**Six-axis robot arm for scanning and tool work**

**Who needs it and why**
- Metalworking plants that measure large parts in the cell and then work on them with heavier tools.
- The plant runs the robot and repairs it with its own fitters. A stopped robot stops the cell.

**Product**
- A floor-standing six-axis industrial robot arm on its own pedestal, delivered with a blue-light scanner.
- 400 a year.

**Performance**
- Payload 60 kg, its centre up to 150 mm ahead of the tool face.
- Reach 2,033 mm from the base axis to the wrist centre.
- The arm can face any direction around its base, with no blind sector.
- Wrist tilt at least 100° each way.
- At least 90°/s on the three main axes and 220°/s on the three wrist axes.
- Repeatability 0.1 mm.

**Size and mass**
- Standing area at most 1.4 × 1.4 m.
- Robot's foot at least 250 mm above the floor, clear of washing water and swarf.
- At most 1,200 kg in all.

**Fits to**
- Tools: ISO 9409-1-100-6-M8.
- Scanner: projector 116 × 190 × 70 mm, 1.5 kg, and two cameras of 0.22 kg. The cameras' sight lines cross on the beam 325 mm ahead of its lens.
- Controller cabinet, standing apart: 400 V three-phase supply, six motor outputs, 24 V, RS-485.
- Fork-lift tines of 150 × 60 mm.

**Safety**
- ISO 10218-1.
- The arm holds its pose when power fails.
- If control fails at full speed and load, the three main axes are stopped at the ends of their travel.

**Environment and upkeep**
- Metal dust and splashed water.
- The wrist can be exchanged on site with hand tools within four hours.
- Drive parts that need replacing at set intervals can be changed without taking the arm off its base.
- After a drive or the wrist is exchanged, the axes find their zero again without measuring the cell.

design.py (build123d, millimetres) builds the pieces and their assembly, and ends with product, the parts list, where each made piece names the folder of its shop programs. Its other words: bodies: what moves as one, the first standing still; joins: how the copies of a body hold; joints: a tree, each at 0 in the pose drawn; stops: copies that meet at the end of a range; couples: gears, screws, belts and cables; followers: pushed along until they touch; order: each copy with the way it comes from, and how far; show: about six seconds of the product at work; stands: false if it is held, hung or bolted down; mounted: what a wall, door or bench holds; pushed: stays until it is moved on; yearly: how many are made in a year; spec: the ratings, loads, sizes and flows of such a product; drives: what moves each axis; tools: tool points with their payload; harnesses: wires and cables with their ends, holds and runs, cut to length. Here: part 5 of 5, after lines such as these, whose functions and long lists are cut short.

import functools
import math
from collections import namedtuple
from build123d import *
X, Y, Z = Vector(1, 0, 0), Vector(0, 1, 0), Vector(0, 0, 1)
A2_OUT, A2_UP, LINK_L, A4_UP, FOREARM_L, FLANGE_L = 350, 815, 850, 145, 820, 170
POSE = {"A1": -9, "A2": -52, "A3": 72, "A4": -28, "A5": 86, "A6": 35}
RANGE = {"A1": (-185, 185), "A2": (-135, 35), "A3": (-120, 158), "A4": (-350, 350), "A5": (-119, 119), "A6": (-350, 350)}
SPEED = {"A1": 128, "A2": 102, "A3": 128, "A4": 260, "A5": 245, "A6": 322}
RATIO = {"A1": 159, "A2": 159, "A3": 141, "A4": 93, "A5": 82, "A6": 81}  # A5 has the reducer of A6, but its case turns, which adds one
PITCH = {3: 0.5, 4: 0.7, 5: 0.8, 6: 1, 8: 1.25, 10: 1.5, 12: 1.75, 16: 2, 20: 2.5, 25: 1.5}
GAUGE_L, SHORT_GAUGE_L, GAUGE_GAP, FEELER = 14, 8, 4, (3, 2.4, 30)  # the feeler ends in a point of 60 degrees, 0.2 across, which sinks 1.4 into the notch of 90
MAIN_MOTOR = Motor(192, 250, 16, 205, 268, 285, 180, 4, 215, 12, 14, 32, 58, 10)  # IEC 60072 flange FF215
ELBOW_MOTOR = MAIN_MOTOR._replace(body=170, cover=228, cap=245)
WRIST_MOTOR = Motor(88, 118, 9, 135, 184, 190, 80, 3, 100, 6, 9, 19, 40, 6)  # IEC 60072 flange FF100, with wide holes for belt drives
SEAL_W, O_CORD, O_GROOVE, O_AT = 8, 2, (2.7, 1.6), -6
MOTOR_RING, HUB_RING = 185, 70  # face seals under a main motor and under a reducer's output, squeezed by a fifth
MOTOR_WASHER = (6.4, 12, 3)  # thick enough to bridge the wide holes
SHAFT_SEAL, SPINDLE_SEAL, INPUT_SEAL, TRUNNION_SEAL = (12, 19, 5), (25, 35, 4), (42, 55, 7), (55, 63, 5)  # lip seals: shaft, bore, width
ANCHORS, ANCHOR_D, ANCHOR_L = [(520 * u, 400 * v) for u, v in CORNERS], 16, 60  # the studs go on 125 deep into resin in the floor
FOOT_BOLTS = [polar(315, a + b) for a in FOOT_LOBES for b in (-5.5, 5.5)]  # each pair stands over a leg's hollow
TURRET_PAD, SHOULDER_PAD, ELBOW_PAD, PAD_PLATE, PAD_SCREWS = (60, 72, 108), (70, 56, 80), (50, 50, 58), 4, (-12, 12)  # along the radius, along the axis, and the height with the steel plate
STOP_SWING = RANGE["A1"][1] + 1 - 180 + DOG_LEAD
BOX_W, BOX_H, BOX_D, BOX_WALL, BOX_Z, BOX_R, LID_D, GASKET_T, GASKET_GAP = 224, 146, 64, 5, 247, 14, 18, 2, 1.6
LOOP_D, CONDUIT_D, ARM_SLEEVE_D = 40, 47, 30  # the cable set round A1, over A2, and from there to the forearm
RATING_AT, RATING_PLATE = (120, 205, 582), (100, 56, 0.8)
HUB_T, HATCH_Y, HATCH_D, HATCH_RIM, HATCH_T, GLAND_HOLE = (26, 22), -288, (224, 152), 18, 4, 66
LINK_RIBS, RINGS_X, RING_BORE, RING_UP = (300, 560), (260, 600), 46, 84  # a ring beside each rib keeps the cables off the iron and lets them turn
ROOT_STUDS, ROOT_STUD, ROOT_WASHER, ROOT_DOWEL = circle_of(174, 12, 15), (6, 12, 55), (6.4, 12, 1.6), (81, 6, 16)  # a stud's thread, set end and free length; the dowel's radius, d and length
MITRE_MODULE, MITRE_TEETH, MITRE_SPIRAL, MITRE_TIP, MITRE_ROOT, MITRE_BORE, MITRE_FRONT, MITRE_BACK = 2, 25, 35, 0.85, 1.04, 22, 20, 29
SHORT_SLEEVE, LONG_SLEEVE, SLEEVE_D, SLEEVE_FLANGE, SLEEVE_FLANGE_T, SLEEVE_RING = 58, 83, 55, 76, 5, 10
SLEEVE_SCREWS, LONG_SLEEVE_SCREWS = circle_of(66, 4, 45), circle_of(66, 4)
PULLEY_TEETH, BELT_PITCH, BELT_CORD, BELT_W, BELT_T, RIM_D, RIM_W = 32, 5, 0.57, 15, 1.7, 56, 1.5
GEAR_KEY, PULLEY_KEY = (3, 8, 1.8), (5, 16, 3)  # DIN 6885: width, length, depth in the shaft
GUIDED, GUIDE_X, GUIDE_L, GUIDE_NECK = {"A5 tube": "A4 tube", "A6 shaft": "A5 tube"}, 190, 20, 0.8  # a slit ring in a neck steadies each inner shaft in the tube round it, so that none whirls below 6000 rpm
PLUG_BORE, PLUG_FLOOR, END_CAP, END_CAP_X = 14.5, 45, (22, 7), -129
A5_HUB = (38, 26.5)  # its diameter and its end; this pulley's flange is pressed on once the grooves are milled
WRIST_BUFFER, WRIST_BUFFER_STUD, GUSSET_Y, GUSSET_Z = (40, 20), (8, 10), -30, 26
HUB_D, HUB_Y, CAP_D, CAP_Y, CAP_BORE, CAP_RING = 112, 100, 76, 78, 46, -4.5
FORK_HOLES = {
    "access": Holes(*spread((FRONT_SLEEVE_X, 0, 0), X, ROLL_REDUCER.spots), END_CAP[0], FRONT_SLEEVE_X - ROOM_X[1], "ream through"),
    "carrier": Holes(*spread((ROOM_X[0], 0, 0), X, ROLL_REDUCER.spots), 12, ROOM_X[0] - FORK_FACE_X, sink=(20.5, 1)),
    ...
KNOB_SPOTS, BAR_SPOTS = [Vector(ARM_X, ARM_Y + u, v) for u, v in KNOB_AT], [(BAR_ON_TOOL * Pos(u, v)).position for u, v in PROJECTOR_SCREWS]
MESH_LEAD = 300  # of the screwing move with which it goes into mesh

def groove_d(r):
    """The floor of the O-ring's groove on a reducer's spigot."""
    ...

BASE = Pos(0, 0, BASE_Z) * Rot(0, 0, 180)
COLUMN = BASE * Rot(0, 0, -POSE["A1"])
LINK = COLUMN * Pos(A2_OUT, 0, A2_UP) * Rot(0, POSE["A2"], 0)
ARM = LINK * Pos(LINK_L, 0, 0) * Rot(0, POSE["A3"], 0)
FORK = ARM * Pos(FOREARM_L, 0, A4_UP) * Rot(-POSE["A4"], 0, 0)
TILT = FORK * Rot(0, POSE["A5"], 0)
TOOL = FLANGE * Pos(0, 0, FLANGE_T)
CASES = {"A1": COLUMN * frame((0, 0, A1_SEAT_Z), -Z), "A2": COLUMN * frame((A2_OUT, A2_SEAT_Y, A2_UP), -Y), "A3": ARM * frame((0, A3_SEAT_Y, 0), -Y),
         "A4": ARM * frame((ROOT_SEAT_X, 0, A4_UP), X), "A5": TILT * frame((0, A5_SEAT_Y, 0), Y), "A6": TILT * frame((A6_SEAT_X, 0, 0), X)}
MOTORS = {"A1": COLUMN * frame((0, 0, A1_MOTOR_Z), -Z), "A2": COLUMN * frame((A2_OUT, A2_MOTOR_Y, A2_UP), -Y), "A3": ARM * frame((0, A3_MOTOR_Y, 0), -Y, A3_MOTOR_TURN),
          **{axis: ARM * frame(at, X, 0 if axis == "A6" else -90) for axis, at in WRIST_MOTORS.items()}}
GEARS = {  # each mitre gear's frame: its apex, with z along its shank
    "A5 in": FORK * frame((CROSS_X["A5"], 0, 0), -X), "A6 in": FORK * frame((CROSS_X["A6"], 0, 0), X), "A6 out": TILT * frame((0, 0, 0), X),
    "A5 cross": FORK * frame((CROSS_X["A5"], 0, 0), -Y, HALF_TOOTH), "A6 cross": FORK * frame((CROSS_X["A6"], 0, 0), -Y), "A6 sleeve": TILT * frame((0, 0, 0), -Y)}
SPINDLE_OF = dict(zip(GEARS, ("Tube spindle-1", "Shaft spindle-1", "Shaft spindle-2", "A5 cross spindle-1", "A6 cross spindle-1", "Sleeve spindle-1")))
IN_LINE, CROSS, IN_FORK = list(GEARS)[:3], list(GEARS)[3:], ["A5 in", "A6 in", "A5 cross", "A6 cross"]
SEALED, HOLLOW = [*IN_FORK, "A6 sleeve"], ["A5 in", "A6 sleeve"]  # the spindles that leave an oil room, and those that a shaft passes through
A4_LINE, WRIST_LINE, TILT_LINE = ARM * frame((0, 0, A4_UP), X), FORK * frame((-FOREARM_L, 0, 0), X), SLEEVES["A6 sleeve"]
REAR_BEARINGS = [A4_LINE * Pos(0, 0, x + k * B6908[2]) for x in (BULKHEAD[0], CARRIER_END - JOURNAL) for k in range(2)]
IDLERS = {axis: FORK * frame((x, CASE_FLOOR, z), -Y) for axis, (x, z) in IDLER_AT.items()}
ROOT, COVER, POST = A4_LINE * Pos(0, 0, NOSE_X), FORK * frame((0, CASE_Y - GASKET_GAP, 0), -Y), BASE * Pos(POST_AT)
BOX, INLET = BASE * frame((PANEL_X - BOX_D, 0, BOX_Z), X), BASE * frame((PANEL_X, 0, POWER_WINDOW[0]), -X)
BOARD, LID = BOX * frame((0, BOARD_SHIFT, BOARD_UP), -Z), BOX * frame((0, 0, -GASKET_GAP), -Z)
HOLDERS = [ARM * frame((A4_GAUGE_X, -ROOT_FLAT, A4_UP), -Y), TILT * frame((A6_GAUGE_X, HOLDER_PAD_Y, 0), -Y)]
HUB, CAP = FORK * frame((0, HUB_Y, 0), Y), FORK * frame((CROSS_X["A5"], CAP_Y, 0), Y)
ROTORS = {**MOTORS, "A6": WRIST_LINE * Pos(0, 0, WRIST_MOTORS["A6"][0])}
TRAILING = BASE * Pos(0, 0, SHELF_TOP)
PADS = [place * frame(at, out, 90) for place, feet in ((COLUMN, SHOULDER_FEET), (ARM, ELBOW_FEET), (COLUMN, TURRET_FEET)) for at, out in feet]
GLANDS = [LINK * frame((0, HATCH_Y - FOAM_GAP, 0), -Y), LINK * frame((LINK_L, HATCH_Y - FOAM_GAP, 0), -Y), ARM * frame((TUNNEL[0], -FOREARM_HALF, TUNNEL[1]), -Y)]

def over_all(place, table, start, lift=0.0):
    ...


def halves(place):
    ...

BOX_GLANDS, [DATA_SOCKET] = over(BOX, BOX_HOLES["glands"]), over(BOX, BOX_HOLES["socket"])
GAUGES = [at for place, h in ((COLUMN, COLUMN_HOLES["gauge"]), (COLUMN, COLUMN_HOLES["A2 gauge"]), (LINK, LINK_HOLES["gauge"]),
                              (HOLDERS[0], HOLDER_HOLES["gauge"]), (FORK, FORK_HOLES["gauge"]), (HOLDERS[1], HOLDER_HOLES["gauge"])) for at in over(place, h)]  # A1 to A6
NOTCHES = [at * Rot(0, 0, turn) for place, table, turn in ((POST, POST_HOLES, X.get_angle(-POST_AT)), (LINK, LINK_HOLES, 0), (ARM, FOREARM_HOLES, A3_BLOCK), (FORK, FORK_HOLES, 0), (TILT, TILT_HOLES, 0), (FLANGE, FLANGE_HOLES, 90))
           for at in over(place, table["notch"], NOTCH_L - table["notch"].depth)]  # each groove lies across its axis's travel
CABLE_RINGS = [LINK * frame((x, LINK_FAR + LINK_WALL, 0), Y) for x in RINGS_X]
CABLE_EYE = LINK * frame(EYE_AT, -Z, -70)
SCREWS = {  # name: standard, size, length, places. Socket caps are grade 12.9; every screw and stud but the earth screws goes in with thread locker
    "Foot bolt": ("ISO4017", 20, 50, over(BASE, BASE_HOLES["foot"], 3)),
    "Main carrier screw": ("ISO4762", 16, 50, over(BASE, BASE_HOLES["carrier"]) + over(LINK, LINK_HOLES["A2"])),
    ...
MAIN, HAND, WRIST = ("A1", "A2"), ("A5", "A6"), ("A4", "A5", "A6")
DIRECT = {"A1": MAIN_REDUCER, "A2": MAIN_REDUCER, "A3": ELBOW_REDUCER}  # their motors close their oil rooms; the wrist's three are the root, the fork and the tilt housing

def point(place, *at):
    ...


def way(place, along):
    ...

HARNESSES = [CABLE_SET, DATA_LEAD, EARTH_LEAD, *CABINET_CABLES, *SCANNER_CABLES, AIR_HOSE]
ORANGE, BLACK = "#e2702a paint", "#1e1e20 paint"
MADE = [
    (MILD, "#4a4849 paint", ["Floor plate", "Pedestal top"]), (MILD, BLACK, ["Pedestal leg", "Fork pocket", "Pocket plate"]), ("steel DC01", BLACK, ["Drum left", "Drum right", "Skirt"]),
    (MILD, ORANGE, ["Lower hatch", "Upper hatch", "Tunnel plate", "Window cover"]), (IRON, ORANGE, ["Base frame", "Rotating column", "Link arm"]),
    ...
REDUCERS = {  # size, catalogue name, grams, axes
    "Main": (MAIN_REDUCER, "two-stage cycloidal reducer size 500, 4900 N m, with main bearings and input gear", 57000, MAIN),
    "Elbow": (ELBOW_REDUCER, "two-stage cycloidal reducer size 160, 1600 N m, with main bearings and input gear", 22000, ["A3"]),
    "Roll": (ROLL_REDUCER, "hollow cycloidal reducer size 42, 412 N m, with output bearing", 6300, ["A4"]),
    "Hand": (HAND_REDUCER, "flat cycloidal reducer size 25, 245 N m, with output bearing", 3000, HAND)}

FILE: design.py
SERVOS = {
    "Main": (MAIN_MOTOR, "AC servomotor 400 V 4.5 kW 27 N m 16 A with 24 V brake, resolver and thermistor", 26000, MAIN),
    "Elbow": (ELBOW_MOTOR, "AC servomotor 400 V 3.5 kW 18 N m 10 A with 24 V brake, resolver and thermistor", 21000, ["A3"]),
    "Wrist": (WRIST_MOTOR, "AC servomotor 400 V 1.2 kW 4 N m 3 A with 24 V brake, resolver and thermistor", 5500, WRIST)}


def thread(d, start, end, male=True, fine=None):
    return {"male": male, "d": d, "pitch": fine or PITCH[d], "from": list(start), "to": list(end)}


def bought(name, finish, grams, material="steel", stud=None, **more):
    return {"bought": name, "finish": finish, "material": material, "grams": grams, **({"threads": [thread(stud[0], (0, 0, 0), (0, 0, -stud[1]))]} if stud else {}), **more}


PIECES = {
    **{name: {"folder": name.lower().replace(" ", "_"), "material": material, "finish": finish} for material, finish, names in MADE for name in names},
    **{name: {"bought": f"{standard} M{d}x{length}", "finish": "blackened steel" if standard == "ISO4762" else "zinc steel"} for name, (standard, d, length, _) in SCREWS.items()},
    **{f"{name} bearing {side}": {"bought": f"BEARING {number}"} for name, number in (("Gear", 6805), ("Spindle", 6005)) for side in ("inner", "outer")},  # 2RS where they lie outside the oil
    **{f"{name} bearing {side}": bought(f"ball bearing {number}-2RS", "steel", grams) for name, number, grams in (("Pulley", 6908, 56), ("Trunnion", 6811, 42), ("Idler", 3202, 33)) for side in ("inner", "outer")},
    "Anchor stud": {"bought": f"ROD M{ANCHOR_D}x{ANCHOR_L}"}, "Anchor nut": {"bought": f"ISO4032 M{ANCHOR_D}"}, "Root nut": {"bought": f"ISO4032 M{ROOT_STUD[0]}", "finish": "blackened steel"},
    "Root stud": bought("stud DIN 835 M{0}x{2}, grade 10.9".format(*ROOT_STUD), "blackened steel", 14,  # 10 kN each, of which the wrist's peak moment asks 2.6
                        threads=[thread(ROOT_STUD[0], (0, 0, 0), (0, 0, -ROOT_STUD[1])), thread(ROOT_STUD[0], (0, 0, ROOT_STUD[2] - 18), (0, 0, ROOT_STUD[2]))]),
    **{f"{name} washer": {"bought": f"ISO7089 M{d}"} for name, d in (("Anchor", ANCHOR_D), ("Foot", 20), ("Fork", 10), ("Root", ROOT_STUD[0]))},  # 300 HV
    "Motor washer": bought("thick hardened washer {}x{}x{}".format(*MOTOR_WASHER), "blackened steel", 2),
    "Foot pin": {"bought": "ISO2338 16x50"}, "Cover pin": {"bought": "ISO2338 4x12"}, "Flange pin": {"bought": "ISO2338 8x20"}, "Fork dowel": {"bought": "ISO2338 10x24"}, "Root dowel": {"bought": "ISO2338 6x16"},
    "Flat-sided pin": bought("diamond locating pin 16x50", "steel", 62),
    **{f"{name} O-ring": {"bought": f"ORING {bore}x{O_CORD}"} for name, bore in (("Motor", MOTOR_RING), ("Hub", HUB_RING), ("Sleeve", SLEEVE_D - 2 * O_CORD), ("Cap", CAP_BORE - 2 * O_CORD))},
    **{f"{name} seal": bought("radial shaft seal {}x{}x{}".format(*size), "black rubber", grams, "rubber FKM") for name, size, grams in (("Shaft", SHAFT_SEAL, 3), ("Spindle", SPINDLE_SEAL, 4), ("Input", INPUT_SEAL, 12), ("Trunnion", TRUNNION_SEAL, 8))},
    "End cap": bought("rubber-coated sealing cap {}x{}".format(*END_CAP), "black rubber", 5, "rubber NBR"),
    **{f"{hand} mitre gear": bought(f"spiral mitre gear, module {MITRE_MODULE}, {MITRE_TEETH} teeth, {hand.lower()} hand, case-hardened and ground, finish-bored", "steel", 88, "case-hardening steel 16MnCr5") for hand in ("Left", "Right")},
    "Earth lock washer": bought("serrated lock washer DIN 6798 A 8.4", "zinc steel", 1, "spring steel"),
    "Pulley flange": bought(f"pressed steel flange for toothed pulleys {RIM_D}x{A5_HUB[0]}x{RIM_W}", "zinc steel", 15),
    "Circlip": bought("circlip DIN 471 25x1.2", "blackened steel", 2, "spring steel", flexible=True),
    "Pulley circlip": bought("circlip DIN 471 40x1.75", "blackened steel", 6, "spring steel", flexible=True),
    **{f"{name} key": bought("parallel key DIN 6885 A {0}x{0}x{1}".format(*size), "steel", grams) for name, size, grams in (("Gear", GEAR_KEY, 0.5), ("Pulley", PULLEY_KEY, 3))},
    **{f"{name} guide ring": bought(f"slit PTFE-bronze guide ring for a bore of {bore}", "brown plastic", grams, "PTFE", flexible=True) for name, bore, grams in (("Outer", 22, 5), ("Inner", 14, 3))},
    **{name: bought(f"high-power toothed belt HTD {length}-5M-{BELT_W}", "black rubber", grams, "rubber CR") for name, length, grams in (("A4 belt", 530, 32), ("A5 belt", 345, 21), ("A5 wrist belt", 680, 41), ("A6 wrist belt", 510, 31))},
    **{f"{name} buffer": bought("solid polyurethane stop buffer {}x{}x{} on a steel plate".format(*size), "black rubber", grams, "rubber PUR") for name, size, grams in (("Turret", TURRET_PAD, 650), ("Shoulder", SHOULDER_PAD, 460), ("Elbow", ELBOW_PAD, 225))},
    "Wrist buffer": bought("solid polyurethane stop buffer {}x{} with M8 stud".format(*WRIST_BUFFER), "black rubber", 50, "rubber PUR", WRIST_BUFFER_STUD),
    "Gauge cartridge": bought("mastering gauge cartridge M8 with cap", "zinc steel", 25, stud=(8, GAUGE_L)),
    "Wrist gauge cartridge": bought("short mastering gauge cartridge M8 with cap", "zinc steel", 12, stud=(8, SHORT_GAUGE_L)),
    "EMC gland": bought("EMC cable gland M12x1.5 with screen spring", "zinc steel", 14, "brass", threads=[thread(12, (0, 0, 0), (0, 0, -BOX_WALL), fine=1.5)]),
    "Oil plug": bought("oil plug M10 with sealing ring", "zinc steel", 11, stud=(10, 10)),
    "Drain plug": bought("magnetic drain plug M16 with sealing ring", "zinc steel", 35, stud=(16, 14)),
    "Loop clamp": bought(f"hinged cable clamp {LOOP_D} with M8 stud", "zinc steel", 90, stud=(8, 11)),
    "Conduit clamp": bought(f"hinged conduit clamp {CONDUIT_D} with M8 stud", "zinc steel", 75, stud=(8, 11)),
    "Conduit gland": bought(f"split conduit grommet {CONDUIT_D} for a hole of {GLAND_HOLE}", "black rubber", 45, "rubber NBR"),
    "Arm clamp": bought(f"hinged cable clamp {ARM_SLEEVE_D} with M8 stud", "zinc steel", 60, stud=(8, 11)),
    "Elbow gland": bought(f"split cable grommet {ARM_SLEEVE_D} for a hole of {GLAND_HOLE}", "black rubber", 60, "rubber NBR"),
    "Cable ring": bought(f"cable guide ring {RING_BORE} on a post with M8 insert", "black plastic", 45, "PA6", threads=[thread(8, (0, 0, 0), (0, 0, 16), False)]),
    "Conduit guide": bought(f"split sliding guide {RING_BORE} for a hole of {GLAND_HOLE}", "black plastic", 30, "PA6"),
    "Cable eye": bought("cable guide ring 40 with M8 stud", "black plastic", 62, "PA6", (8, 11)),
    "Cable bush": bought("slit rubber cable bush for a hole of 58", "black rubber", 16, "rubber NBR"),
    "Rating plate": bought("self-adhesive aluminium rating plate {}x{}x{}".format(*RATING_PLATE), "aluminium", 12, "aluminium"),
    "Hose clip": bought("P-clip 26", "zinc steel", 25),
    "Belt plug": bought("blanking plug 48", "black plastic", 12, "LDPE"),
    "Access plug": bought("sealing plug 14.5", "black rubber", 2, "rubber NBR"),
    "Data socket": bought("M23 panel socket, 6 poles, M25x1.5 thread", "zinc steel", 60, "brass", (25, 8)),
    "Motor inlet": bought("heavy-duty modular connector housing with screen rail, 6 x 6 poles, 690 V 40 A", BLACK, 850, "aluminium"),
    "Projector": bought("blue-light fringe projector 24 V 40 W with camera hub", "black plastic", 1500, "aluminium",
                        threads=[thread(8, p, p - X * 18, False) for p in KNOB_SPOTS] + [thread(6, p, p - X * 12, False) for p in BAR_SPOTS]),
    "Camera": bought("industrial camera with C-mount lens", "black plastic", 220, "aluminium", threads=[thread(6, (0, 0, 0), (0, 0, -12), False)]),
    "Knob": bought("knurled thumb screw M8x30", "black plastic", 25, stud=(8, 30)),
}
PIECES["Blanking screw"]["finish"] = PIECES["Hub screw"]["finish"] = ORANGE
for size, (r, name, grams, _) in REDUCERS.items():
    PIECES[f"{size} reducer case"] = bought(name, ORANGE if size == "Hand" else "steel", round(0.37 * grams))
    PIECES[f"{size} reducer carrier"] = bought(name, "steel", round(0.6 * grams), threads=[thread(r.carrier_screw, (x, y, r.out), (x, y, r.out - 2.25 * r.carrier_screw), False) for x, y in r.spots])
    PIECES[f"{size} reducer input"] = bought(name, "steel", round(0.028 * grams))
    PIECES[f"{size} reducer seal"] = bought(name, "black rubber", round(0.002 * grams), "rubber FKM")
    PIECES[f"{size} O-ring"] = {"bought": f"ORING {math.floor(groove_d(r))}x{O_CORD}"}
for size, (_, name, grams, _) in SERVOS.items():
    for part, share, finish in (("case", 0.28, BLACK), ("stator", 0.39, "copper"), ("brake", 0.11, "steel"), ("resolver", 0.01, "brass"), ("rotor", 0.21, "steel")):
        PIECES[f"{size} motor {part}"] = bought(name, finish, round(share * grams))


def some(name, first=1, last=None):
    """The copies of a piece from one number to another; of a screw, to its last if none is given."""
    return [f"{name}-{k}" for k in range(first, (last or len(SCREWS[name][3])) + 1)]


def one(*names):
    return [f"{name}-1" for name in names]


def of_reducer(axis, *parts):
    size, axes = next((size, row[3]) for size, row in REDUCERS.items() if axis in row[3])
    return [f"{size} {part if part == 'O-ring' else 'reducer ' + part}-{axes.index(axis) + 1}" for part in parts]


def of_motor(axis, *parts):
    size, axes = next((size, row[3]) for size, row in SERVOS.items() if axis in row[3])
    return [f"{size} motor {part}-{axes.index(axis) + 1}" for part in parts or ("case", "stator", "brake", "resolver")]


def housed(*axes):
    return [copy for axis in axes for copy in of_reducer(axis, "case", "seal", "O-ring")]


def numbered(name, gear, among):
    """The copy of a piece that belongs to this gear, if it is among those that have one."""
    return [f"{name}-{k}" for k, other in enumerate(among, 1) if other == gear]


def mitre_of(gear):
    return (numbered("Left mitre gear", gear, IN_LINE) + numbered("Right mitre gear", gear, CROSS))[0]


def sleeve_of(gear):
    return (numbered("Short sleeve", gear, IN_LINE) + numbered("Long sleeve", gear, CROSS))[0]


def bearings_of(gear, side):
    """One ring of the bearing next to the gear, and of the one at the sleeve's flange."""
    return numbered(f"Gear bearing {side}", gear, [*GEARS, *IN_LINE]) + numbered(f"Spindle bearing {side}", gear, CROSS)


def gear_set(gear):
    """A mitre gear and what turns with it."""
    small = (("Gear key", GEARS), ("Circlip", GEARS), ("Shaft seal", HOLLOW), ("Pulley key", CROSS), ("Cross pulley", CROSS))
    return [SPINDLE_OF[gear], mitre_of(gear), *bearings_of(gear, "inner"), *[copy for name, among in small for copy in numbered(name, gear, among)]]


def sleeve_screws(gear):
    return numbered("Sleeve screw", gear, [other for other in GEARS for _ in SLEEVE_SCREWS])


def sleeve_set(gear):
    """A gear's sleeve and what stands still with it."""
    small = (("Sleeve shim", GEARS), ("Sleeve O-ring", IN_FORK), ("Spindle seal", SEALED))
    return [sleeve_of(gear), *bearings_of(gear, "outer"), *sleeve_screws(gear), *[copy for name, among in small for copy in numbered(name, gear, among)]]


def pairs(*names):
    return [copy for name in names for copy in some(name, 1, 2)]


def earth_points(first, last):
    return some("Earth lock washer", first, last) + some("Earth screw", first, last)


BODIES = {
    "base": one("Floor plate", "Base frame"),
    "trailing stop": one("Trailing stop", "Stop keeper") + some("Keeper screw"),
    "column": [*one("Rotating column", "Cable bush", "Conduit clamp", "Rating plate"), "Loop clamp-2", *pairs("Pocket plate", "Fork pocket", "Gauge cartridge", "Skirt", "Turret buffer", "Shoulder buffer", "Motor O-ring"), *some("Drum screw", 9),
               *some("Oil plug", 1, 4), *earth_points(2, 3), *some("Buffer screw", 1, 4), *some("Buffer screw", 9), *some("Pocket bolt"), *some("Main case screw"), *some("Main motor screw", 1, 8), *housed(*MAIN), *of_motor("A1"), *of_motor("A2")],
    "link arm": [*one("Link arm", "Cable eye", "Conduit gland", "Conduit guide", "Lower hatch gasket", "Upper hatch gasket"), *pairs("Lower hatch", "Upper hatch", "Blanking screw", "Cable ring", "Ring screw"), *earth_points(4, 5), "Gauge cartridge-3", "Notch pin-2", "Drain plug-2", *some("Hub O-ring", 2, 3),
                 *some("Hatch screw", 1, 12), *some("Main carrier screw", 13), *some("Elbow carrier screw"), *some("Hose clip", 3, 4), *some("Clip screw", 3), *of_reducer("A2", "carrier"), *of_reducer("A3", "carrier")],
    "forearm": [*one("Forearm", "Window gasket", "Window cover", "Belt plug", "Bearing carrier", "A4 belt", "A5 belt", "Wrist root", "Input seal", "Gauge holder", "Wrist gauge cartridge"), "Elbow gland-1",
                *pairs("Arm clamp", "Tunnel plate", "Hose clip", "Clip screw", "Elbow buffer", "Holder screw"), "Notch pin-3", "Motor O-ring-3", *some("Blanking screw", 3, 5), *earth_points(6, 6), *some("Buffer screw", 5, 8), *some("Tie plug"),
                *some("Hatch screw", 13), *some("Window screw"), *some("Elbow case screw"), *some("Main motor screw", 9), *some("Motor washer", 1, 12), *some("Wrist motor screw"), *some("Roll case screw"),
                "Root dowel-1", *[copy for name in ("stud", "washer", "nut") for copy in some(f"Root {name}", 1, len(ROOT_STUDS))],
                *some("Pulley bearing outer", 1, 4), *housed("A3", "A4"), *[copy for axis in ("A3", *WRIST) for copy in of_motor(axis)]],
    "wrist fork": [*one("Wrist fork", "Fork dowel", "Cover gasket", "Belt cover", "Gear cap", "Cap O-ring", "Tilt hub", "A5 wrist belt", "A6 wrist belt", "Trunnion bearing inner"), *[copy for gear in SEALED for copy in sleeve_set(gear)],
                   "Input seal-2", "Notch pin-4", "Wrist gauge cartridge-2", "Blanking screw-6", *one("A5 eccentric", "A6 eccentric", "A5 idler screw", "A6 idler screw"), *pairs("Idler bearing inner", "Cover pin", "Wrist buffer"),
                   *some("End cap", 1, 6), *some("Fork washer", 1, 6), *some("Fork screw"), *some("Cover screw"), *some("Hub screw"), *some("Cap screw"), *of_reducer("A4", "carrier"), *of_reducer("A5", "carrier")],
    "tilt housing": [*one("Tilt housing", "Trunnion bearing outer", "Trunnion seal"), *sleeve_set("A6 out"), "Notch pin-5", "Gauge holder-2", "Wrist gauge cartridge-3", *some("Holder screw", 3), "Oil plug-5", *some("Hand case screw"), *housed(*HAND)],
    "flange": [*one("Tool flange", "Flange pin", "Tool adapter", "Tool block", "Scanner arm", "Crossbar", "Projector"), "Access plug-2", "Notch pin-6", *pairs("Camera spacer", "Camera", "Knob"),
               *some("Flange screw"), *some("Adapter screw"), *some("Block screw"), *some("Arm screw"), *some("Bar screw"), *some("Camera screw"), *of_reducer("A6", "carrier")],
    **{f"{axis} rotor": of_motor(axis, "rotor") + of_reducer(axis, "input") for axis in DIRECT},
    "A4 shaft": one("A4 tube", "A4 pulley", "Pulley circlip") + pairs("Pulley bearing inner") + of_reducer("A4", "input"),
    "A4 rotor": of_motor("A4", "rotor") + one("Motor pulley", "Set screw"),
    "A5 input": one("Tilt shaft", "Tilt pulley") + some("Gear bearing outer", 10, 11) + of_reducer("A5", "input"),
    "A5 cross": gear_set("A5 cross") + one("Pulley spacer"),
    "A5 shaft": [*gear_set("A5 in"), *one("A5 tube", "A5 pulley", "Pulley flange", "Outer guide ring"), *some("Pulley bearing inner", 3, 4), "Pulley circlip-2"],
    "A5 rotor": [*of_motor("A5", "rotor"), "Motor pulley-2", "Set screw-2"],
    "A6 input": gear_set("A6 out") + one("Flange shaft") + of_reducer("A6", "input"),
    "A6 sleeve": gear_set("A6 sleeve") + some("Gear bearing inner", 10, 11),
    "A6 cross": gear_set("A6 cross"),
    "A5 idler": ["Idler bearing outer-1"], "A6 idler": ["Idler bearing outer-2"],
    "A6 rotor": [*gear_set("A6 in"), *one("A6 shaft", "Inner guide ring", "Coupling", "Access plug"), "Set screw-3", *of_motor("A6", "rotor")],
}


def hinge(name, on, moves, place, axis=Z, **more):
    travel = {"range": [end - POSE[name] for end in RANGE[name]]} if name in RANGE else {}
    return {"name": name, "type": "hinge", "on": on, "moves": moves, "at": point(place), "axis": way(place, axis), **travel, **more}


JOINTS = [
    hinge("A1", "base", "column", CASES["A1"]), hinge("A2", "column", "link arm", CASES["A2"], -Z), hinge("A3", "link arm", "forearm", CASES["A3"], -Z),
    hinge("A4", "forearm", "wrist fork", CASES["A4"], -Z), hinge("A5", "wrist fork", "tilt housing", FORK, Y), hinge("A6", "tilt housing", "flange", CASES["A6"], -Z),
    hinge("trailing stop", "base", "trailing stop", TRAILING, range=[-STOP_SWING, STOP_SWING]),  # the column's dog shoves it along its slot, so that A1 passes half a turn each way
    *[hinge(name, on, name, place) for name, on, place in (
        ("A1 rotor", "column", MOTORS["A1"]), ("A2 rotor", "column", MOTORS["A2"]), ("A3 rotor", "forearm", MOTORS["A3"]), ("A4 shaft", "forearm", REAR_BEARINGS[0]), ("A4 rotor", "forearm", MOTORS["A4"]),
        ("A5 input", "wrist fork", TILT_LINE), ("A5 cross", "wrist fork", GEARS["A5 cross"]), ("A5 shaft", "wrist fork", REAR_BEARINGS[3]), ("A5 rotor", "forearm", MOTORS["A5"]),
        ("A6 input", "tilt housing", GEARS["A6 out"]), ("A6 sleeve", "tilt housing", GEARS["A6 sleeve"]), ("A6 cross", "wrist fork", GEARS["A6 cross"]), ("A6 rotor", "wrist fork", GEARS["A6 in"]),
        ("A5 idler", "wrist fork", IDLERS["A5"]), ("A6 idler", "wrist fork", IDLERS["A6"]))]]

COUPLES = [
    *[{"follows": shaft, "drive": axis, "ratio": sign * RATIO[axis], "between": of_reducer(axis, "input", "case" if axis == "A5" else "carrier"), "unit": True}
      for axis, shaft, sign in (("A1", "A1 rotor", -1), ("A2", "A2 rotor", -1), ("A3", "A3 rotor", 1), ("A4", "A4 shaft", 1), ("A5", "A5 input", -1), ("A6", "A6 input", 1))],
    {"follows": "A4 rotor", "drive": "A4 shaft", "between": one("Motor pulley", "A4 pulley"), "belt": "A4 belt-1"},
    {"follows": "A5 cross", "drive": "A5 input", "between": one("Cross pulley", "Tilt pulley"), "belt": "A5 wrist belt-1"},
    {"follows": "A5 shaft", "drive": "A5 cross", "ratio": 1, "between": [mitre_of("A5 in"), mitre_of("A5 cross")]},
    {"follows": "A5 rotor", "drive": "A5 shaft", "between": ["Motor pulley-2", "A5 pulley-1"], "belt": "A5 belt-1"},
    {"follows": "A6 sleeve", "drive": "A6 input", "ratio": -1, "between": [mitre_of("A6 sleeve"), mitre_of("A6 out")]},
    {"follows": "A6 cross", "drive": "A6 sleeve", "between": some("Cross pulley", 2, 3), "belt": "A6 wrist belt-1"},
    {"follows": "A5 idler", "drive": "A5 cross", "between": one("Idler bearing outer", "Cross pulley"), "belt": "A5 wrist belt-1", "crossed": True},
    {"follows": "A6 idler", "drive": "A6 cross", "between": ["Idler bearing outer-2", "Cross pulley-2"], "belt": "A6 wrist belt-1", "crossed": True},
    {"follows": "A6 rotor", "drive": "A6 cross", "ratio": -1, "between": [mitre_of("A6 in"), mitre_of("A6 cross")]}]
# Rated N m: the lesser of the reducer's rating and the motor's stall torque x ratio x 0.8. Peak: 2.5 times that.
TORQUE = {"A1": (3400, 8500), "A2": (3400, 8500), "A3": (1600, 4000), "A4": (295, 740), "A5": (245, 610), "A6": (245, 610)}
DRIVES = [{"joint": axis, "by": of_motor(axis, "case", "rotor"), "rated": rated, "peak": peak, "speed": SPEED[axis], "brake": True, **({"with": "A4"} if axis in HAND else {})}
          for axis, (rated, peak) in TORQUE.items()]
JOINS = [
    *[[leg, plate, "weld"] for leg in some("Pedestal leg", 1, 4) for plate in one("Floor plate", "Pedestal top")], *[[*pair, "weld"] for pair in zip(pairs("Fork pocket"), pairs("Pocket plate"))],  # MAG fillet welds
    *[[pin, "Pedestal top-1", "press"] for pin in one("Foot pin", "Flat-sided pin")], *[[pin, "Wrist fork-1", "press"] for pin in pairs("Cover pin") + one("Fork dowel") + some("End cap", 1, 6)],
    *[[*pair, "press"] for pair in zip(some("Notch pin", 1, 6), one("Notch post", "Link arm", "Forearm", "Wrist fork", "Tilt housing", "Tool flange"))],
    # The thin bearings are pressed only on ground shanks; their other seats have play and retaining compound, so that they keep their running clearance.
    *[[part, SPINDLE_OF[gear], "press"] for gear in GEARS for part in (mitre_of(gear), *bearings_of(gear, "inner"), *numbered("Shaft seal", gear, HOLLOW))],
    *[[part, sleeve_of(gear), "glue"] for gear in GEARS for part in bearings_of(gear, "outer")], *[[seal, sleeve_of(gear), "press"] for seal, gear in zip(some("Spindle seal", 1, 5), SEALED)],
    *[[f"Gear bearing {side}-{k}", seat, how] for side, seat, how in (("inner", "Sleeve spindle-1", "press"), ("outer", "Tilt pulley-1", "glue")) for k in (10, 11)],
    *[[f"Pulley bearing {side}-{first + k}", f"{seat}-1", "glue"] for side, first, seat in (("inner", 1, "A4 pulley"), ("outer", 1, "Forearm"), ("inner", 3, "A5 pulley"), ("outer", 3, "Bearing carrier")) for k in range(2)],
    *[[*pair, "glue"] for pair in zip(pairs("Idler bearing inner") + one("Trunnion bearing outer"), one("A5 eccentric", "A6 eccentric", "Tilt housing"))],
    *[[pulley, SPINDLE_OF[gear], "glue"] for pulley, gear in zip(some("Cross pulley", 1, 3), CROSS)], [*one("Tilt shaft", "Tilt pulley"), "glue"],  # retaining compound takes the play out of these keys and splines
    *[[*pair, "snap"] for pair in zip(some("Circlip", 1, 6) + pairs("Pulley circlip") + one("Outer guide ring", "Inner guide ring"), [*SPINDLE_OF.values(), *one("A4 pulley", "A5 pulley", *GUIDED)])],
    *[[*pair, "press"] for pair in zip(pairs("Access plug", "Input seal") + one("Trunnion seal"), one("Shaft spindle", "Tool flange", "Wrist root", "Roll reducer carrier", "Tilt housing"))],
    [*one("Flange pin", "Tool flange"), "press"],  # m6 in H7, drawn at the nominal size
    [*one("Pulley flange", "A5 pulley"), "press"], [*one("Cable bush", "Rotating column"), "press"], [*one("Belt plug", "Forearm"), "snap"],
    [*one("Root dowel", "Forearm"), "press"], [*one("Rating plate", "Rotating column"), "glue"]]


def put(names, place=BASE, side=Z, travel=60):
    """A step of the order: copies that come from one side of a frame."""
    return {"put": [names] if isinstance(names, str) else names, "from": way(place, side), "travel": travel}


def moves(place, *legs):
    """The straight moves of a way in, from the piece's place outward."""
    return [[far * v for v in way(place, along)] for along, far in legs]


def group(name, first, *steps):
    return {"group": name, "steps": [{"put": [first] if isinstance(first, str) else first}, *steps]}


def singly(names, places):
    return [put(name, place, Z, 30) for name, place in zip(names, places)]


def both_rings(name, k=1):
    return [f"{name} bearing inner-{k}", f"{name} bearing outer-{k}"]


def fit_reducer(axis, screw_copies):
    return [group(f"{axis} reducer", of_reducer(axis, "case", "seal", "carrier", "input"), put(of_reducer(axis, "O-ring"), CASES[axis], -Z, 170)),
            put(f"@{axis} reducer", CASES[axis], Z, 200), put(screw_copies, CASES[axis], Z, 50)]


def fit_motor(axis, screw_copies):
    """A1's motor comes into its bay from behind, under the shoulder's stop, and is then let down."""
    parts = of_motor(axis) + of_motor(axis, "rotor")
    motor = lifted(parts, 100, -X, 450, COLUMN) if axis == "A1" else put(parts, MOTORS[axis], -Z, 400)
    return [put(f"Motor O-ring-{axis[1]}", MOTORS[axis], -Z, 150), motor, put(screw_copies, MOTORS[axis], -Z, 300)]


def fit_wrist_motor(axis, hub):
    k = WRIST.index(axis) + 1
    return [group(f"{axis} motor", of_motor(axis) + of_motor(axis, "rotor"), put(hub, ROTORS[axis]), put(f"Set screw-{k}", ROTORS[axis], -X, 20)), put(f"@{axis} motor", MOTORS[axis], -Z, 150),
            *[put(some(name, 4 * k - 3, 4 * k), MOTORS[axis], -Z, 200) for name in ("Motor washer", "Wrist motor screw")]]


def fit_gear(gear):
    """A mitre gear is built up on its spindle in its sleeve, and the sleeve is screwed into the housing; the second gear of a pair turns into mesh as it goes in."""
    at, (first, second) = GEARS[gear], map(list, zip(bearings_of(gear, "inner"), bearings_of(gear, "outer")))
    small = lambda name, among, side: [put(copy, at, side) for copy in numbered(name, gear, among)]
    meshing = {"lead": MESH_LEAD, "at": point(at)} if gear in CROSS else {}
    return [group(gear, SPINDLE_OF[gear], *small("Gear key", GEARS, X), put(mitre_of(gear), at, -Z), *small("Shaft seal", HOLLOW, -Z), put(first, at, Z, 110),
                  group(f"{gear} housing", sleeve_of(gear), *small("Spindle seal", SEALED, Z), *small("Sleeve shim", GEARS, -Z), *small("Sleeve O-ring", IN_FORK, -Z)),
                  put(f"@{gear} housing", at, Z, 110), put(second, at, Z, 70), *small("Circlip", IN_LINE, Z)),
            put(f"@{gear}", at, Z, 100) | meshing, put(sleeve_screws(gear), at)]


def fit_pulley(gear):
    k = CROSS.index(gear) + 1
    return [{"put": [f"Pulley key-{k}"], "path": moves(GEARS[gear], (X, 4), (Z, 60))}, put(f"Cross pulley-{k}", GEARS[gear])]


def fit_idler(axis):
    at = IDLERS[axis]
    return [group(f"{axis} idler", f"{axis} eccentric-1", put(both_rings("Idler", HAND.index(axis) + 1), at)), put(f"@{axis} idler", at), put(f"{axis} idler screw-1", at)]


def fit_shaft(name, guide):
    return [group(name, f"{name}-1", put(f"{guide} guide ring-1", ARM, X, 520)), put(f"@{name}", ARM, X, 800)]


def fit_hatch(k, gland, plate, screw_copies):
    """The split gland and the plate's halves close round the conduit, and are pushed home together."""
    return [group(plate, gland, *[put(half, at, X) for half, at in zip(pairs(plate), halves(GLANDS[k]))]), put(f"@{plate}", GLANDS[k], Z, 30), put(screw_copies, GLANDS[k])]


def fit_notch(k):
    return put(f"Notch pin-{k}", NOTCHES[k - 1], Z, 20)


def fit_gauge(k):
    return put(f"Gauge cartridge-{k}" if k < 4 else f"Wrist gauge cartridge-{k - 3}", GAUGES[k - 1], Z, 30)


def fit_holder(k):
    return [put(f"Gauge holder-{k}", HOLDERS[k - 1]), put(some("Holder screw", 2 * k - 1, 2 * k), HOLDERS[k - 1])]


def lifted(names, up, side, travel, place=BASE):
    """A piece that comes in from the side and is then let down."""
    return {"put": [names] if isinstance(names, str) else names, "path": [[0, 0, up], [travel * v for v in way(place, side)]]}


def fit_earths(first, last, place=BASE, side=Z, travel=60):
    return [put(some(name, first, last), place, side, travel) for name in ("Earth lock washer", "Earth screw")]


def fit_pads(name, first, travel=95):
    return [step for k, copy in enumerate(pairs(name), first) for step in (put(copy, PADS[k - 1], Z, 30), put(some("Buffer screw", 2 * k - 1, 2 * k), PADS[k - 1], Z, travel))]


def fit_ring(k):
    """A cable ring is passed in lying flat through the nearer hatch, and stood up."""
    x, hatch = RINGS_X[k - 1], (0, LINK_L)[k - 1]
    side = 1 if hatch > x else -1
    path = moves(LINK, (Y, 40), (X, hatch - x - side * 78), (-Y, 150))
    return {"put": [f"Cable ring-{k}"], "turn": {"at": point(CABLE_RINGS[k - 1], 10 * side, 0, 0), "axis": way(LINK, Z), "angle": -80 * side}, "path": path}


def fit_nut(name, k):
    """A root nut or its washer comes into the gap from outside, and then onto its stud."""
    return {"put": [f"{name}-{k}"], "path": moves(ROOT, (Z, 8.5), (ROOT_STUDS[k - 1], 40))}


def looped(name):
    # A rear belt goes in through the hand hole and is hung on the upper pulley while its motor is still out; the motor's pulley then enters it, open side first.
    # To change it, the A6 motor and the bearing carrier are drawn off their splines to the rear, and the belt passes round the shafts' ends
    return {"put": one(name), "in_place": "threaded"}


WRIST_ORDER = group(  # the wrist is built, set and run on the bench, and is exchanged as a unit
    "wrist", "Wrist root-1", put("Input seal-1", ROOT, Z, 80), put("Blanking screw-4", ROOT, Y), put("Blanking screw-5", ROOT, -Y),
    *fit_reducer("A4", some("Roll case screw")), put("Input seal-2", ROOT),
    # The rear gear's shim is picked against its mate in the bare fork. The fork then goes on with flange sealant, and three bores stand open while its screws go in on a holder
    group("fork", "Wrist fork-1", put(pairs("Cover pin"), FORK, -Y), put("Fork dowel-1", FORK, -X), fit_notch(4), *fit_gear("A5 in")),
    put("@fork", ARM, X), put(some("Fork washer", 1, 6), ARM, X, 420), put(some("Fork screw"), ARM, X, 420), put(some("End cap", 1, 6), ARM, X, 220),
    *fit_gear("A6 in"), put("Access plug-1", FORK, X), *fit_gear("A5 cross"), *fit_gear("A6 cross"), *singly(pairs("Wrist buffer"), over_all(FORK, FORK_HOLES, "buffer")),
    group("hand", "Tilt housing-1", fit_notch(5), put("Trunnion seal-1", TILT, -Y), put(both_rings("Trunnion"), TILT, -Y), *fit_gear("A6 out"), put("Flange shaft-1", TILT, X, 100),
          *fit_reducer("A6", some("Hand case screw", 13)), *fit_reducer("A5", some("Hand case screw", 1, 12)), put("Oil plug-5", TILT, Y)),
    put("@hand", ARM, X, 180), put("Tilt hub-1", FORK, Y), put(some("Hub screw"), FORK, Y), *fit_gear("A6 sleeve"),
    # Each wrist belt is laid slack on the pulley whose rim is inboard; the other pulley then slides into it, and the idler takes up the slack
    *fit_pulley("A6 sleeve"), put("A6 wrist belt-1", TILT_LINE), *fit_pulley("A6 cross"), put("Circlip-5", TILT_LINE), *fit_idler("A6"),
    *[put(both_rings("Gear", k), TILT_LINE) for k in (10, 11)], put("Circlip-6", TILT_LINE), put("Pulley spacer-1", TILT_LINE), *fit_pulley("A5 cross"), put("Circlip-4", TILT_LINE), put("A5 wrist belt-1", TILT_LINE),
    group("tilt drive", "Tilt shaft-1", put("Tilt pulley-1", TILT_LINE)), put("@tilt drive", TILT_LINE, Z, 190), *fit_idler("A5"),
    put("Cover gasket-1", FORK, -Y), put("Belt cover-1", FORK, -Y), put(some("Cover screw"), FORK, -Y), group("cap", "Gear cap-1", put("Cap O-ring-1", CAP, -Z)), put("@cap", CAP), put(some("Cap screw"), CAP), put("Blanking screw-6", FORK),
    group("tool flange", "Tool flange-1", fit_notch(6)), put("@tool flange", TOOL), put(some("Flange screw"), TOOL), put("Flange pin-1", TOOL), put("Access plug-2", TOOL))
ORDER = [
    {"put": one("Floor plate")}, put(some("Pedestal leg", 1, 4)), put("Pedestal top-1"), put(some("Anchor stud", 1, 4)), put(some("Anchor washer", 1, 4)), put(some("Anchor nut", 1, 4)), put(one("Foot pin", "Flat-sided pin")),
    group("turret", "Rotating column-1", *fit_pads("Turret buffer", 5, 125), *fit_reducer("A1", some("Main case screw", 1, 16)), put("Loop clamp-2", BASE, -Z, 70),
          group("base", "Base frame-1", put("Trailing stop-1"), put("Stop keeper-1", BASE, -Z, 20), put(some("Keeper screw"), BASE, -Z, 40), put("Loop clamp-1"), *fit_earths(1, 1), put("Hub O-ring-1")),
          put("@base", BASE, -Z, 250), put(some("Main carrier screw", 1, 12), BASE, -Z, 380), put("Drain plug-1", BASE, -Z, 340)),
    put("@turret"), *[lifted(f"{name}-{k + 1}", 70, (*spot, 0), 150) for k, spot in enumerate(FOOT_BOLTS) for name in ("Foot washer", "Foot bolt")],
    put(some("Oil plug", 1, 2)), put(some("Oil plug", 3, 4), COLUMN, Y, 120), *fit_earths(2, 3), put("Conduit clamp-1"), *fit_pads("Shoulder buffer", 1), put("Rating plate-1", COLUMN, Y),
    *fit_motor("A1", some("Main motor screw", 1, 4)), *fit_reducer("A2", some("Main case screw", 17)), *fit_motor("A2", some("Main motor screw", 5, 8)),
    group("link", "Link arm-1", put(some("Hub O-ring", 2, 3), LINK, Y, 80), fit_notch(2), put(pairs("Blanking screw"), LINK, Y, 20), put("Drain plug-2", LINK, -Y, 180),
          fit_ring(1), fit_ring(2), put(some("Ring screw"), LINK, -Y), *fit_earths(4, 5, LINK, -Y, 180)),
    put("@link", LINK, -Y, 100), put(some("Main carrier screw", 13), LINK, -Y, 200),
    group("forearm", "Forearm-1", put("Blanking screw-3", ARM, -Z), *fit_earths(6, 6, ARM, Y), put(some("Tie plug", 1, 4), ARM, -X), put(some("Tie plug", 5), ARM, -Y), fit_notch(3), *fit_pads("Elbow buffer", 3),
          *fit_reducer("A3", some("Elbow case screw")), *fit_motor("A3", some("Main motor screw", 9)),
          group("A4 pulley", "A4 pulley-1", *[put(both_rings("Pulley", k), ARM, X) for k in (1, 2)], put("Pulley circlip-1", ARM, X)), put("@A4 pulley", ARM, -X, 140),
          looped("A4 belt"), *fit_wrist_motor("A4", "Motor pulley-1"),
          group("A5 pulley", "A5 pulley-1", put("Pulley flange-1", ARM, X), *[put(both_rings("Pulley", k), ARM, -X) for k in (4, 3)], put("Pulley circlip-2", ARM, -X), put("Bearing carrier-1", ARM, -X)), put("@A5 pulley", ARM, -X, 100),
          looped("A5 belt"), *fit_wrist_motor("A5", "Motor pulley-2"), *fit_wrist_motor("A6", "Coupling-1"),
          put("Belt plug-1", ARM, Y), put("Window gasket-1", ARM, -Y), put("Window cover-1", ARM, -Y), put(some("Window screw"), ARM, -Y)),
    put("@forearm", ARM, Y, 100), put(some("Elbow carrier screw"), LINK, -Y, 180), put("A4 tube-1", ARM, X, 800),
    *fit_shaft("A5 tube", "Outer"), *fit_shaft("A6 shaft", "Inner"), put(some("Root stud", 1, len(ROOT_STUDS)), ROOT), put("Root dowel-1", ROOT),
    # The finished wrist goes on along the studs, and finds the splines of A4, A6 and A5 one after the other
    WRIST_ORDER, put("@wrist", ARM, X, 300), *[fit_nut(name, k) for k in range(1, len(ROOT_STUDS) + 1) for name in ("Root washer", "Root nut")],
    put(pairs("Arm clamp"), ARM, Y), put("Motor inlet-1", INLET), put(some("Inlet screw"), INLET),
    group("box", "Junction box-1", put(some("EMC gland", 1, 6), BOX), put("Resolver board-1", BOX, -Z, 80), put(some("Board screw"), BOX, -Z, 80), put("Data socket-1", DATA_SOCKET)), put("@box", LID), put(some("Box screw"), LID, Z, 100),
    put("Box gasket-1", LID), put("Box lid-1", LID), put(some("Lid screw"), LID), put("Cable bush-1"),
    put("Lower hatch gasket-1", GLANDS[0], Z, 30), *fit_hatch(0, "Conduit gland-1", "Lower hatch", some("Hatch screw", 1, 6)),
    put("Upper hatch gasket-1", GLANDS[1], Z, 30), *fit_hatch(1, "Conduit guide-1", "Upper hatch", some("Hatch screw", 7, 12)), *fit_hatch(2, "Elbow gland-1", "Tunnel plate", some("Hatch screw", 13, 16)),
    lifted("Drum left-1", 12, Y, 300), lifted("Drum right-1", 12, -Y, 300), put("Skirt-1", COLUMN, Y, 300), put("Skirt-2", COLUMN, -Y, 300), *singly(some("Drum screw"), SCREWS["Drum screw"][3]),
    group("post", "Notch post-1", fit_notch(1)), put("@post", BASE, -Y), put(some("Post screw"), BASE, -Y), *fit_holder(1), *fit_holder(2), *map(fit_gauge, range(1, 7)),
    *[step for k, side in ((1, Y), (2, -Y)) for step in (group(f"pocket {k}", f"Pocket plate-{k}", put(f"Fork pocket-{k}", COLUMN, side)), put(f"@pocket {k}", COLUMN, side), put(some("Pocket bolt", 3 * k - 2, 3 * k), COLUMN, side))],
    put(some("Hose clip", 1, 2), ARM), put(some("Clip screw", 1, 2), ARM),
    put("Cable eye-1", CABLE_EYE), put(some("Hose clip", 3, 4), LINK, -Y), put(some("Clip screw", 3), LINK, -Y),
    put("Tool adapter-1", TOOL), put(some("Adapter screw"), TOOL), put("Tool block-1", TOOL), put(some("Block screw"), TOOL), put("Scanner arm-1", TOOL, X), put(some("Arm screw"), TOOL, X),
    group("scanner", "Crossbar-1", put(pairs("Camera spacer"), TOOL, -X), put(["Projector-1", *some("Camera", 1, 2)], TOOL, -X), put(some("Bar screw") + some("Camera screw"), TOOL, X)), put("@scanner", TOOL, -X), put(some("Knob", 1, 2), TOOL, X)]

product = {
    "name": "Six-axis industrial robot, 60 kg, with scanner",
    "yearly": 400,
    "pieces": PIECES, "bodies": BODIES, "joins": JOINS, "joints": JOINTS, "couples": COUPLES, "drives": DRIVES,
    "followers": [{"joint": "trailing stop", "between": one("Trailing stop") + pairs("Turret buffer"), "pushed": True}],
    "stops": [{"joint": "trailing stop", "at": side * STOP_SWING, "between": one("Trailing stop", "Base frame")} for side in (-1, 1)],
    "tools": [{"on": "Tool flange-1", "at": point(TOOL), "payload_kg": 60}],
    # Supply, all from the cabinet: six inverters on a 600 V link (A1, A2 16 A, A3 10 A, A4 to A6 3 A; 2.5 times that for seconds), 24 V 6 A for the brakes, 24 V 0.4 A for the board.
    # Each motor and its brake: inverter and brake output, Motor cable, Motor inlet, one cable of the Cable set. The cabinet fuses every rail and trips on I2t or the winding sensor.
    # Every screen is earthed all round at both ends: in the metal plug at the motor, and in the inlet's rail or the box's EMC gland at the base.
    # The Earth lead earths the base, three bonding wires the column, the link arm and the forearm, and its own cable each motor.
    # Each resolver and winding sensor: one cable of the Cable set, J1 to J6 of the Resolver board, J7, Data lead, Data socket, Data cable.
    # The stop buttons on the cabinet and the pendant switch off the inverters and the brakes' 24 V on two channels; the brakes close by their springs.
    # The scanner takes 24 V 1.7 A and its data through the Scanner cable, and feeds both cameras.
    "harnesses": HARNESSES, "order": ORDER,
    "stands": False, "mounted": one("Floor plate") + some("Anchor stud", 1, 4),
    "show": [
        {"move": {"A1": 28, "A2": 10, "A3": -4, "A4": 62, "A5": -14, "A6": 50}, "seconds": 1.4},
        {"move": {"A1": -30, "A2": 12, "A3": -8, "A4": -24, "A5": -10, "A6": -70}, "seconds": 1.6},
        {"move": {"A1": 6, "A2": -20, "A3": 10, "A4": 28, "A5": -6, "A6": 120}, "seconds": 1.4},
        {"move": {"A1": 20, "A2": 12, "A3": 34, "A4": 28, "A5": -130, "A6": 70}, "seconds": 1.6},
        {"move": {axis: 0 for axis in RANGE}, "seconds": 1.6}],
    "spec": {"grams": 665000 + 344000 + 6000, "volts": 400},
}
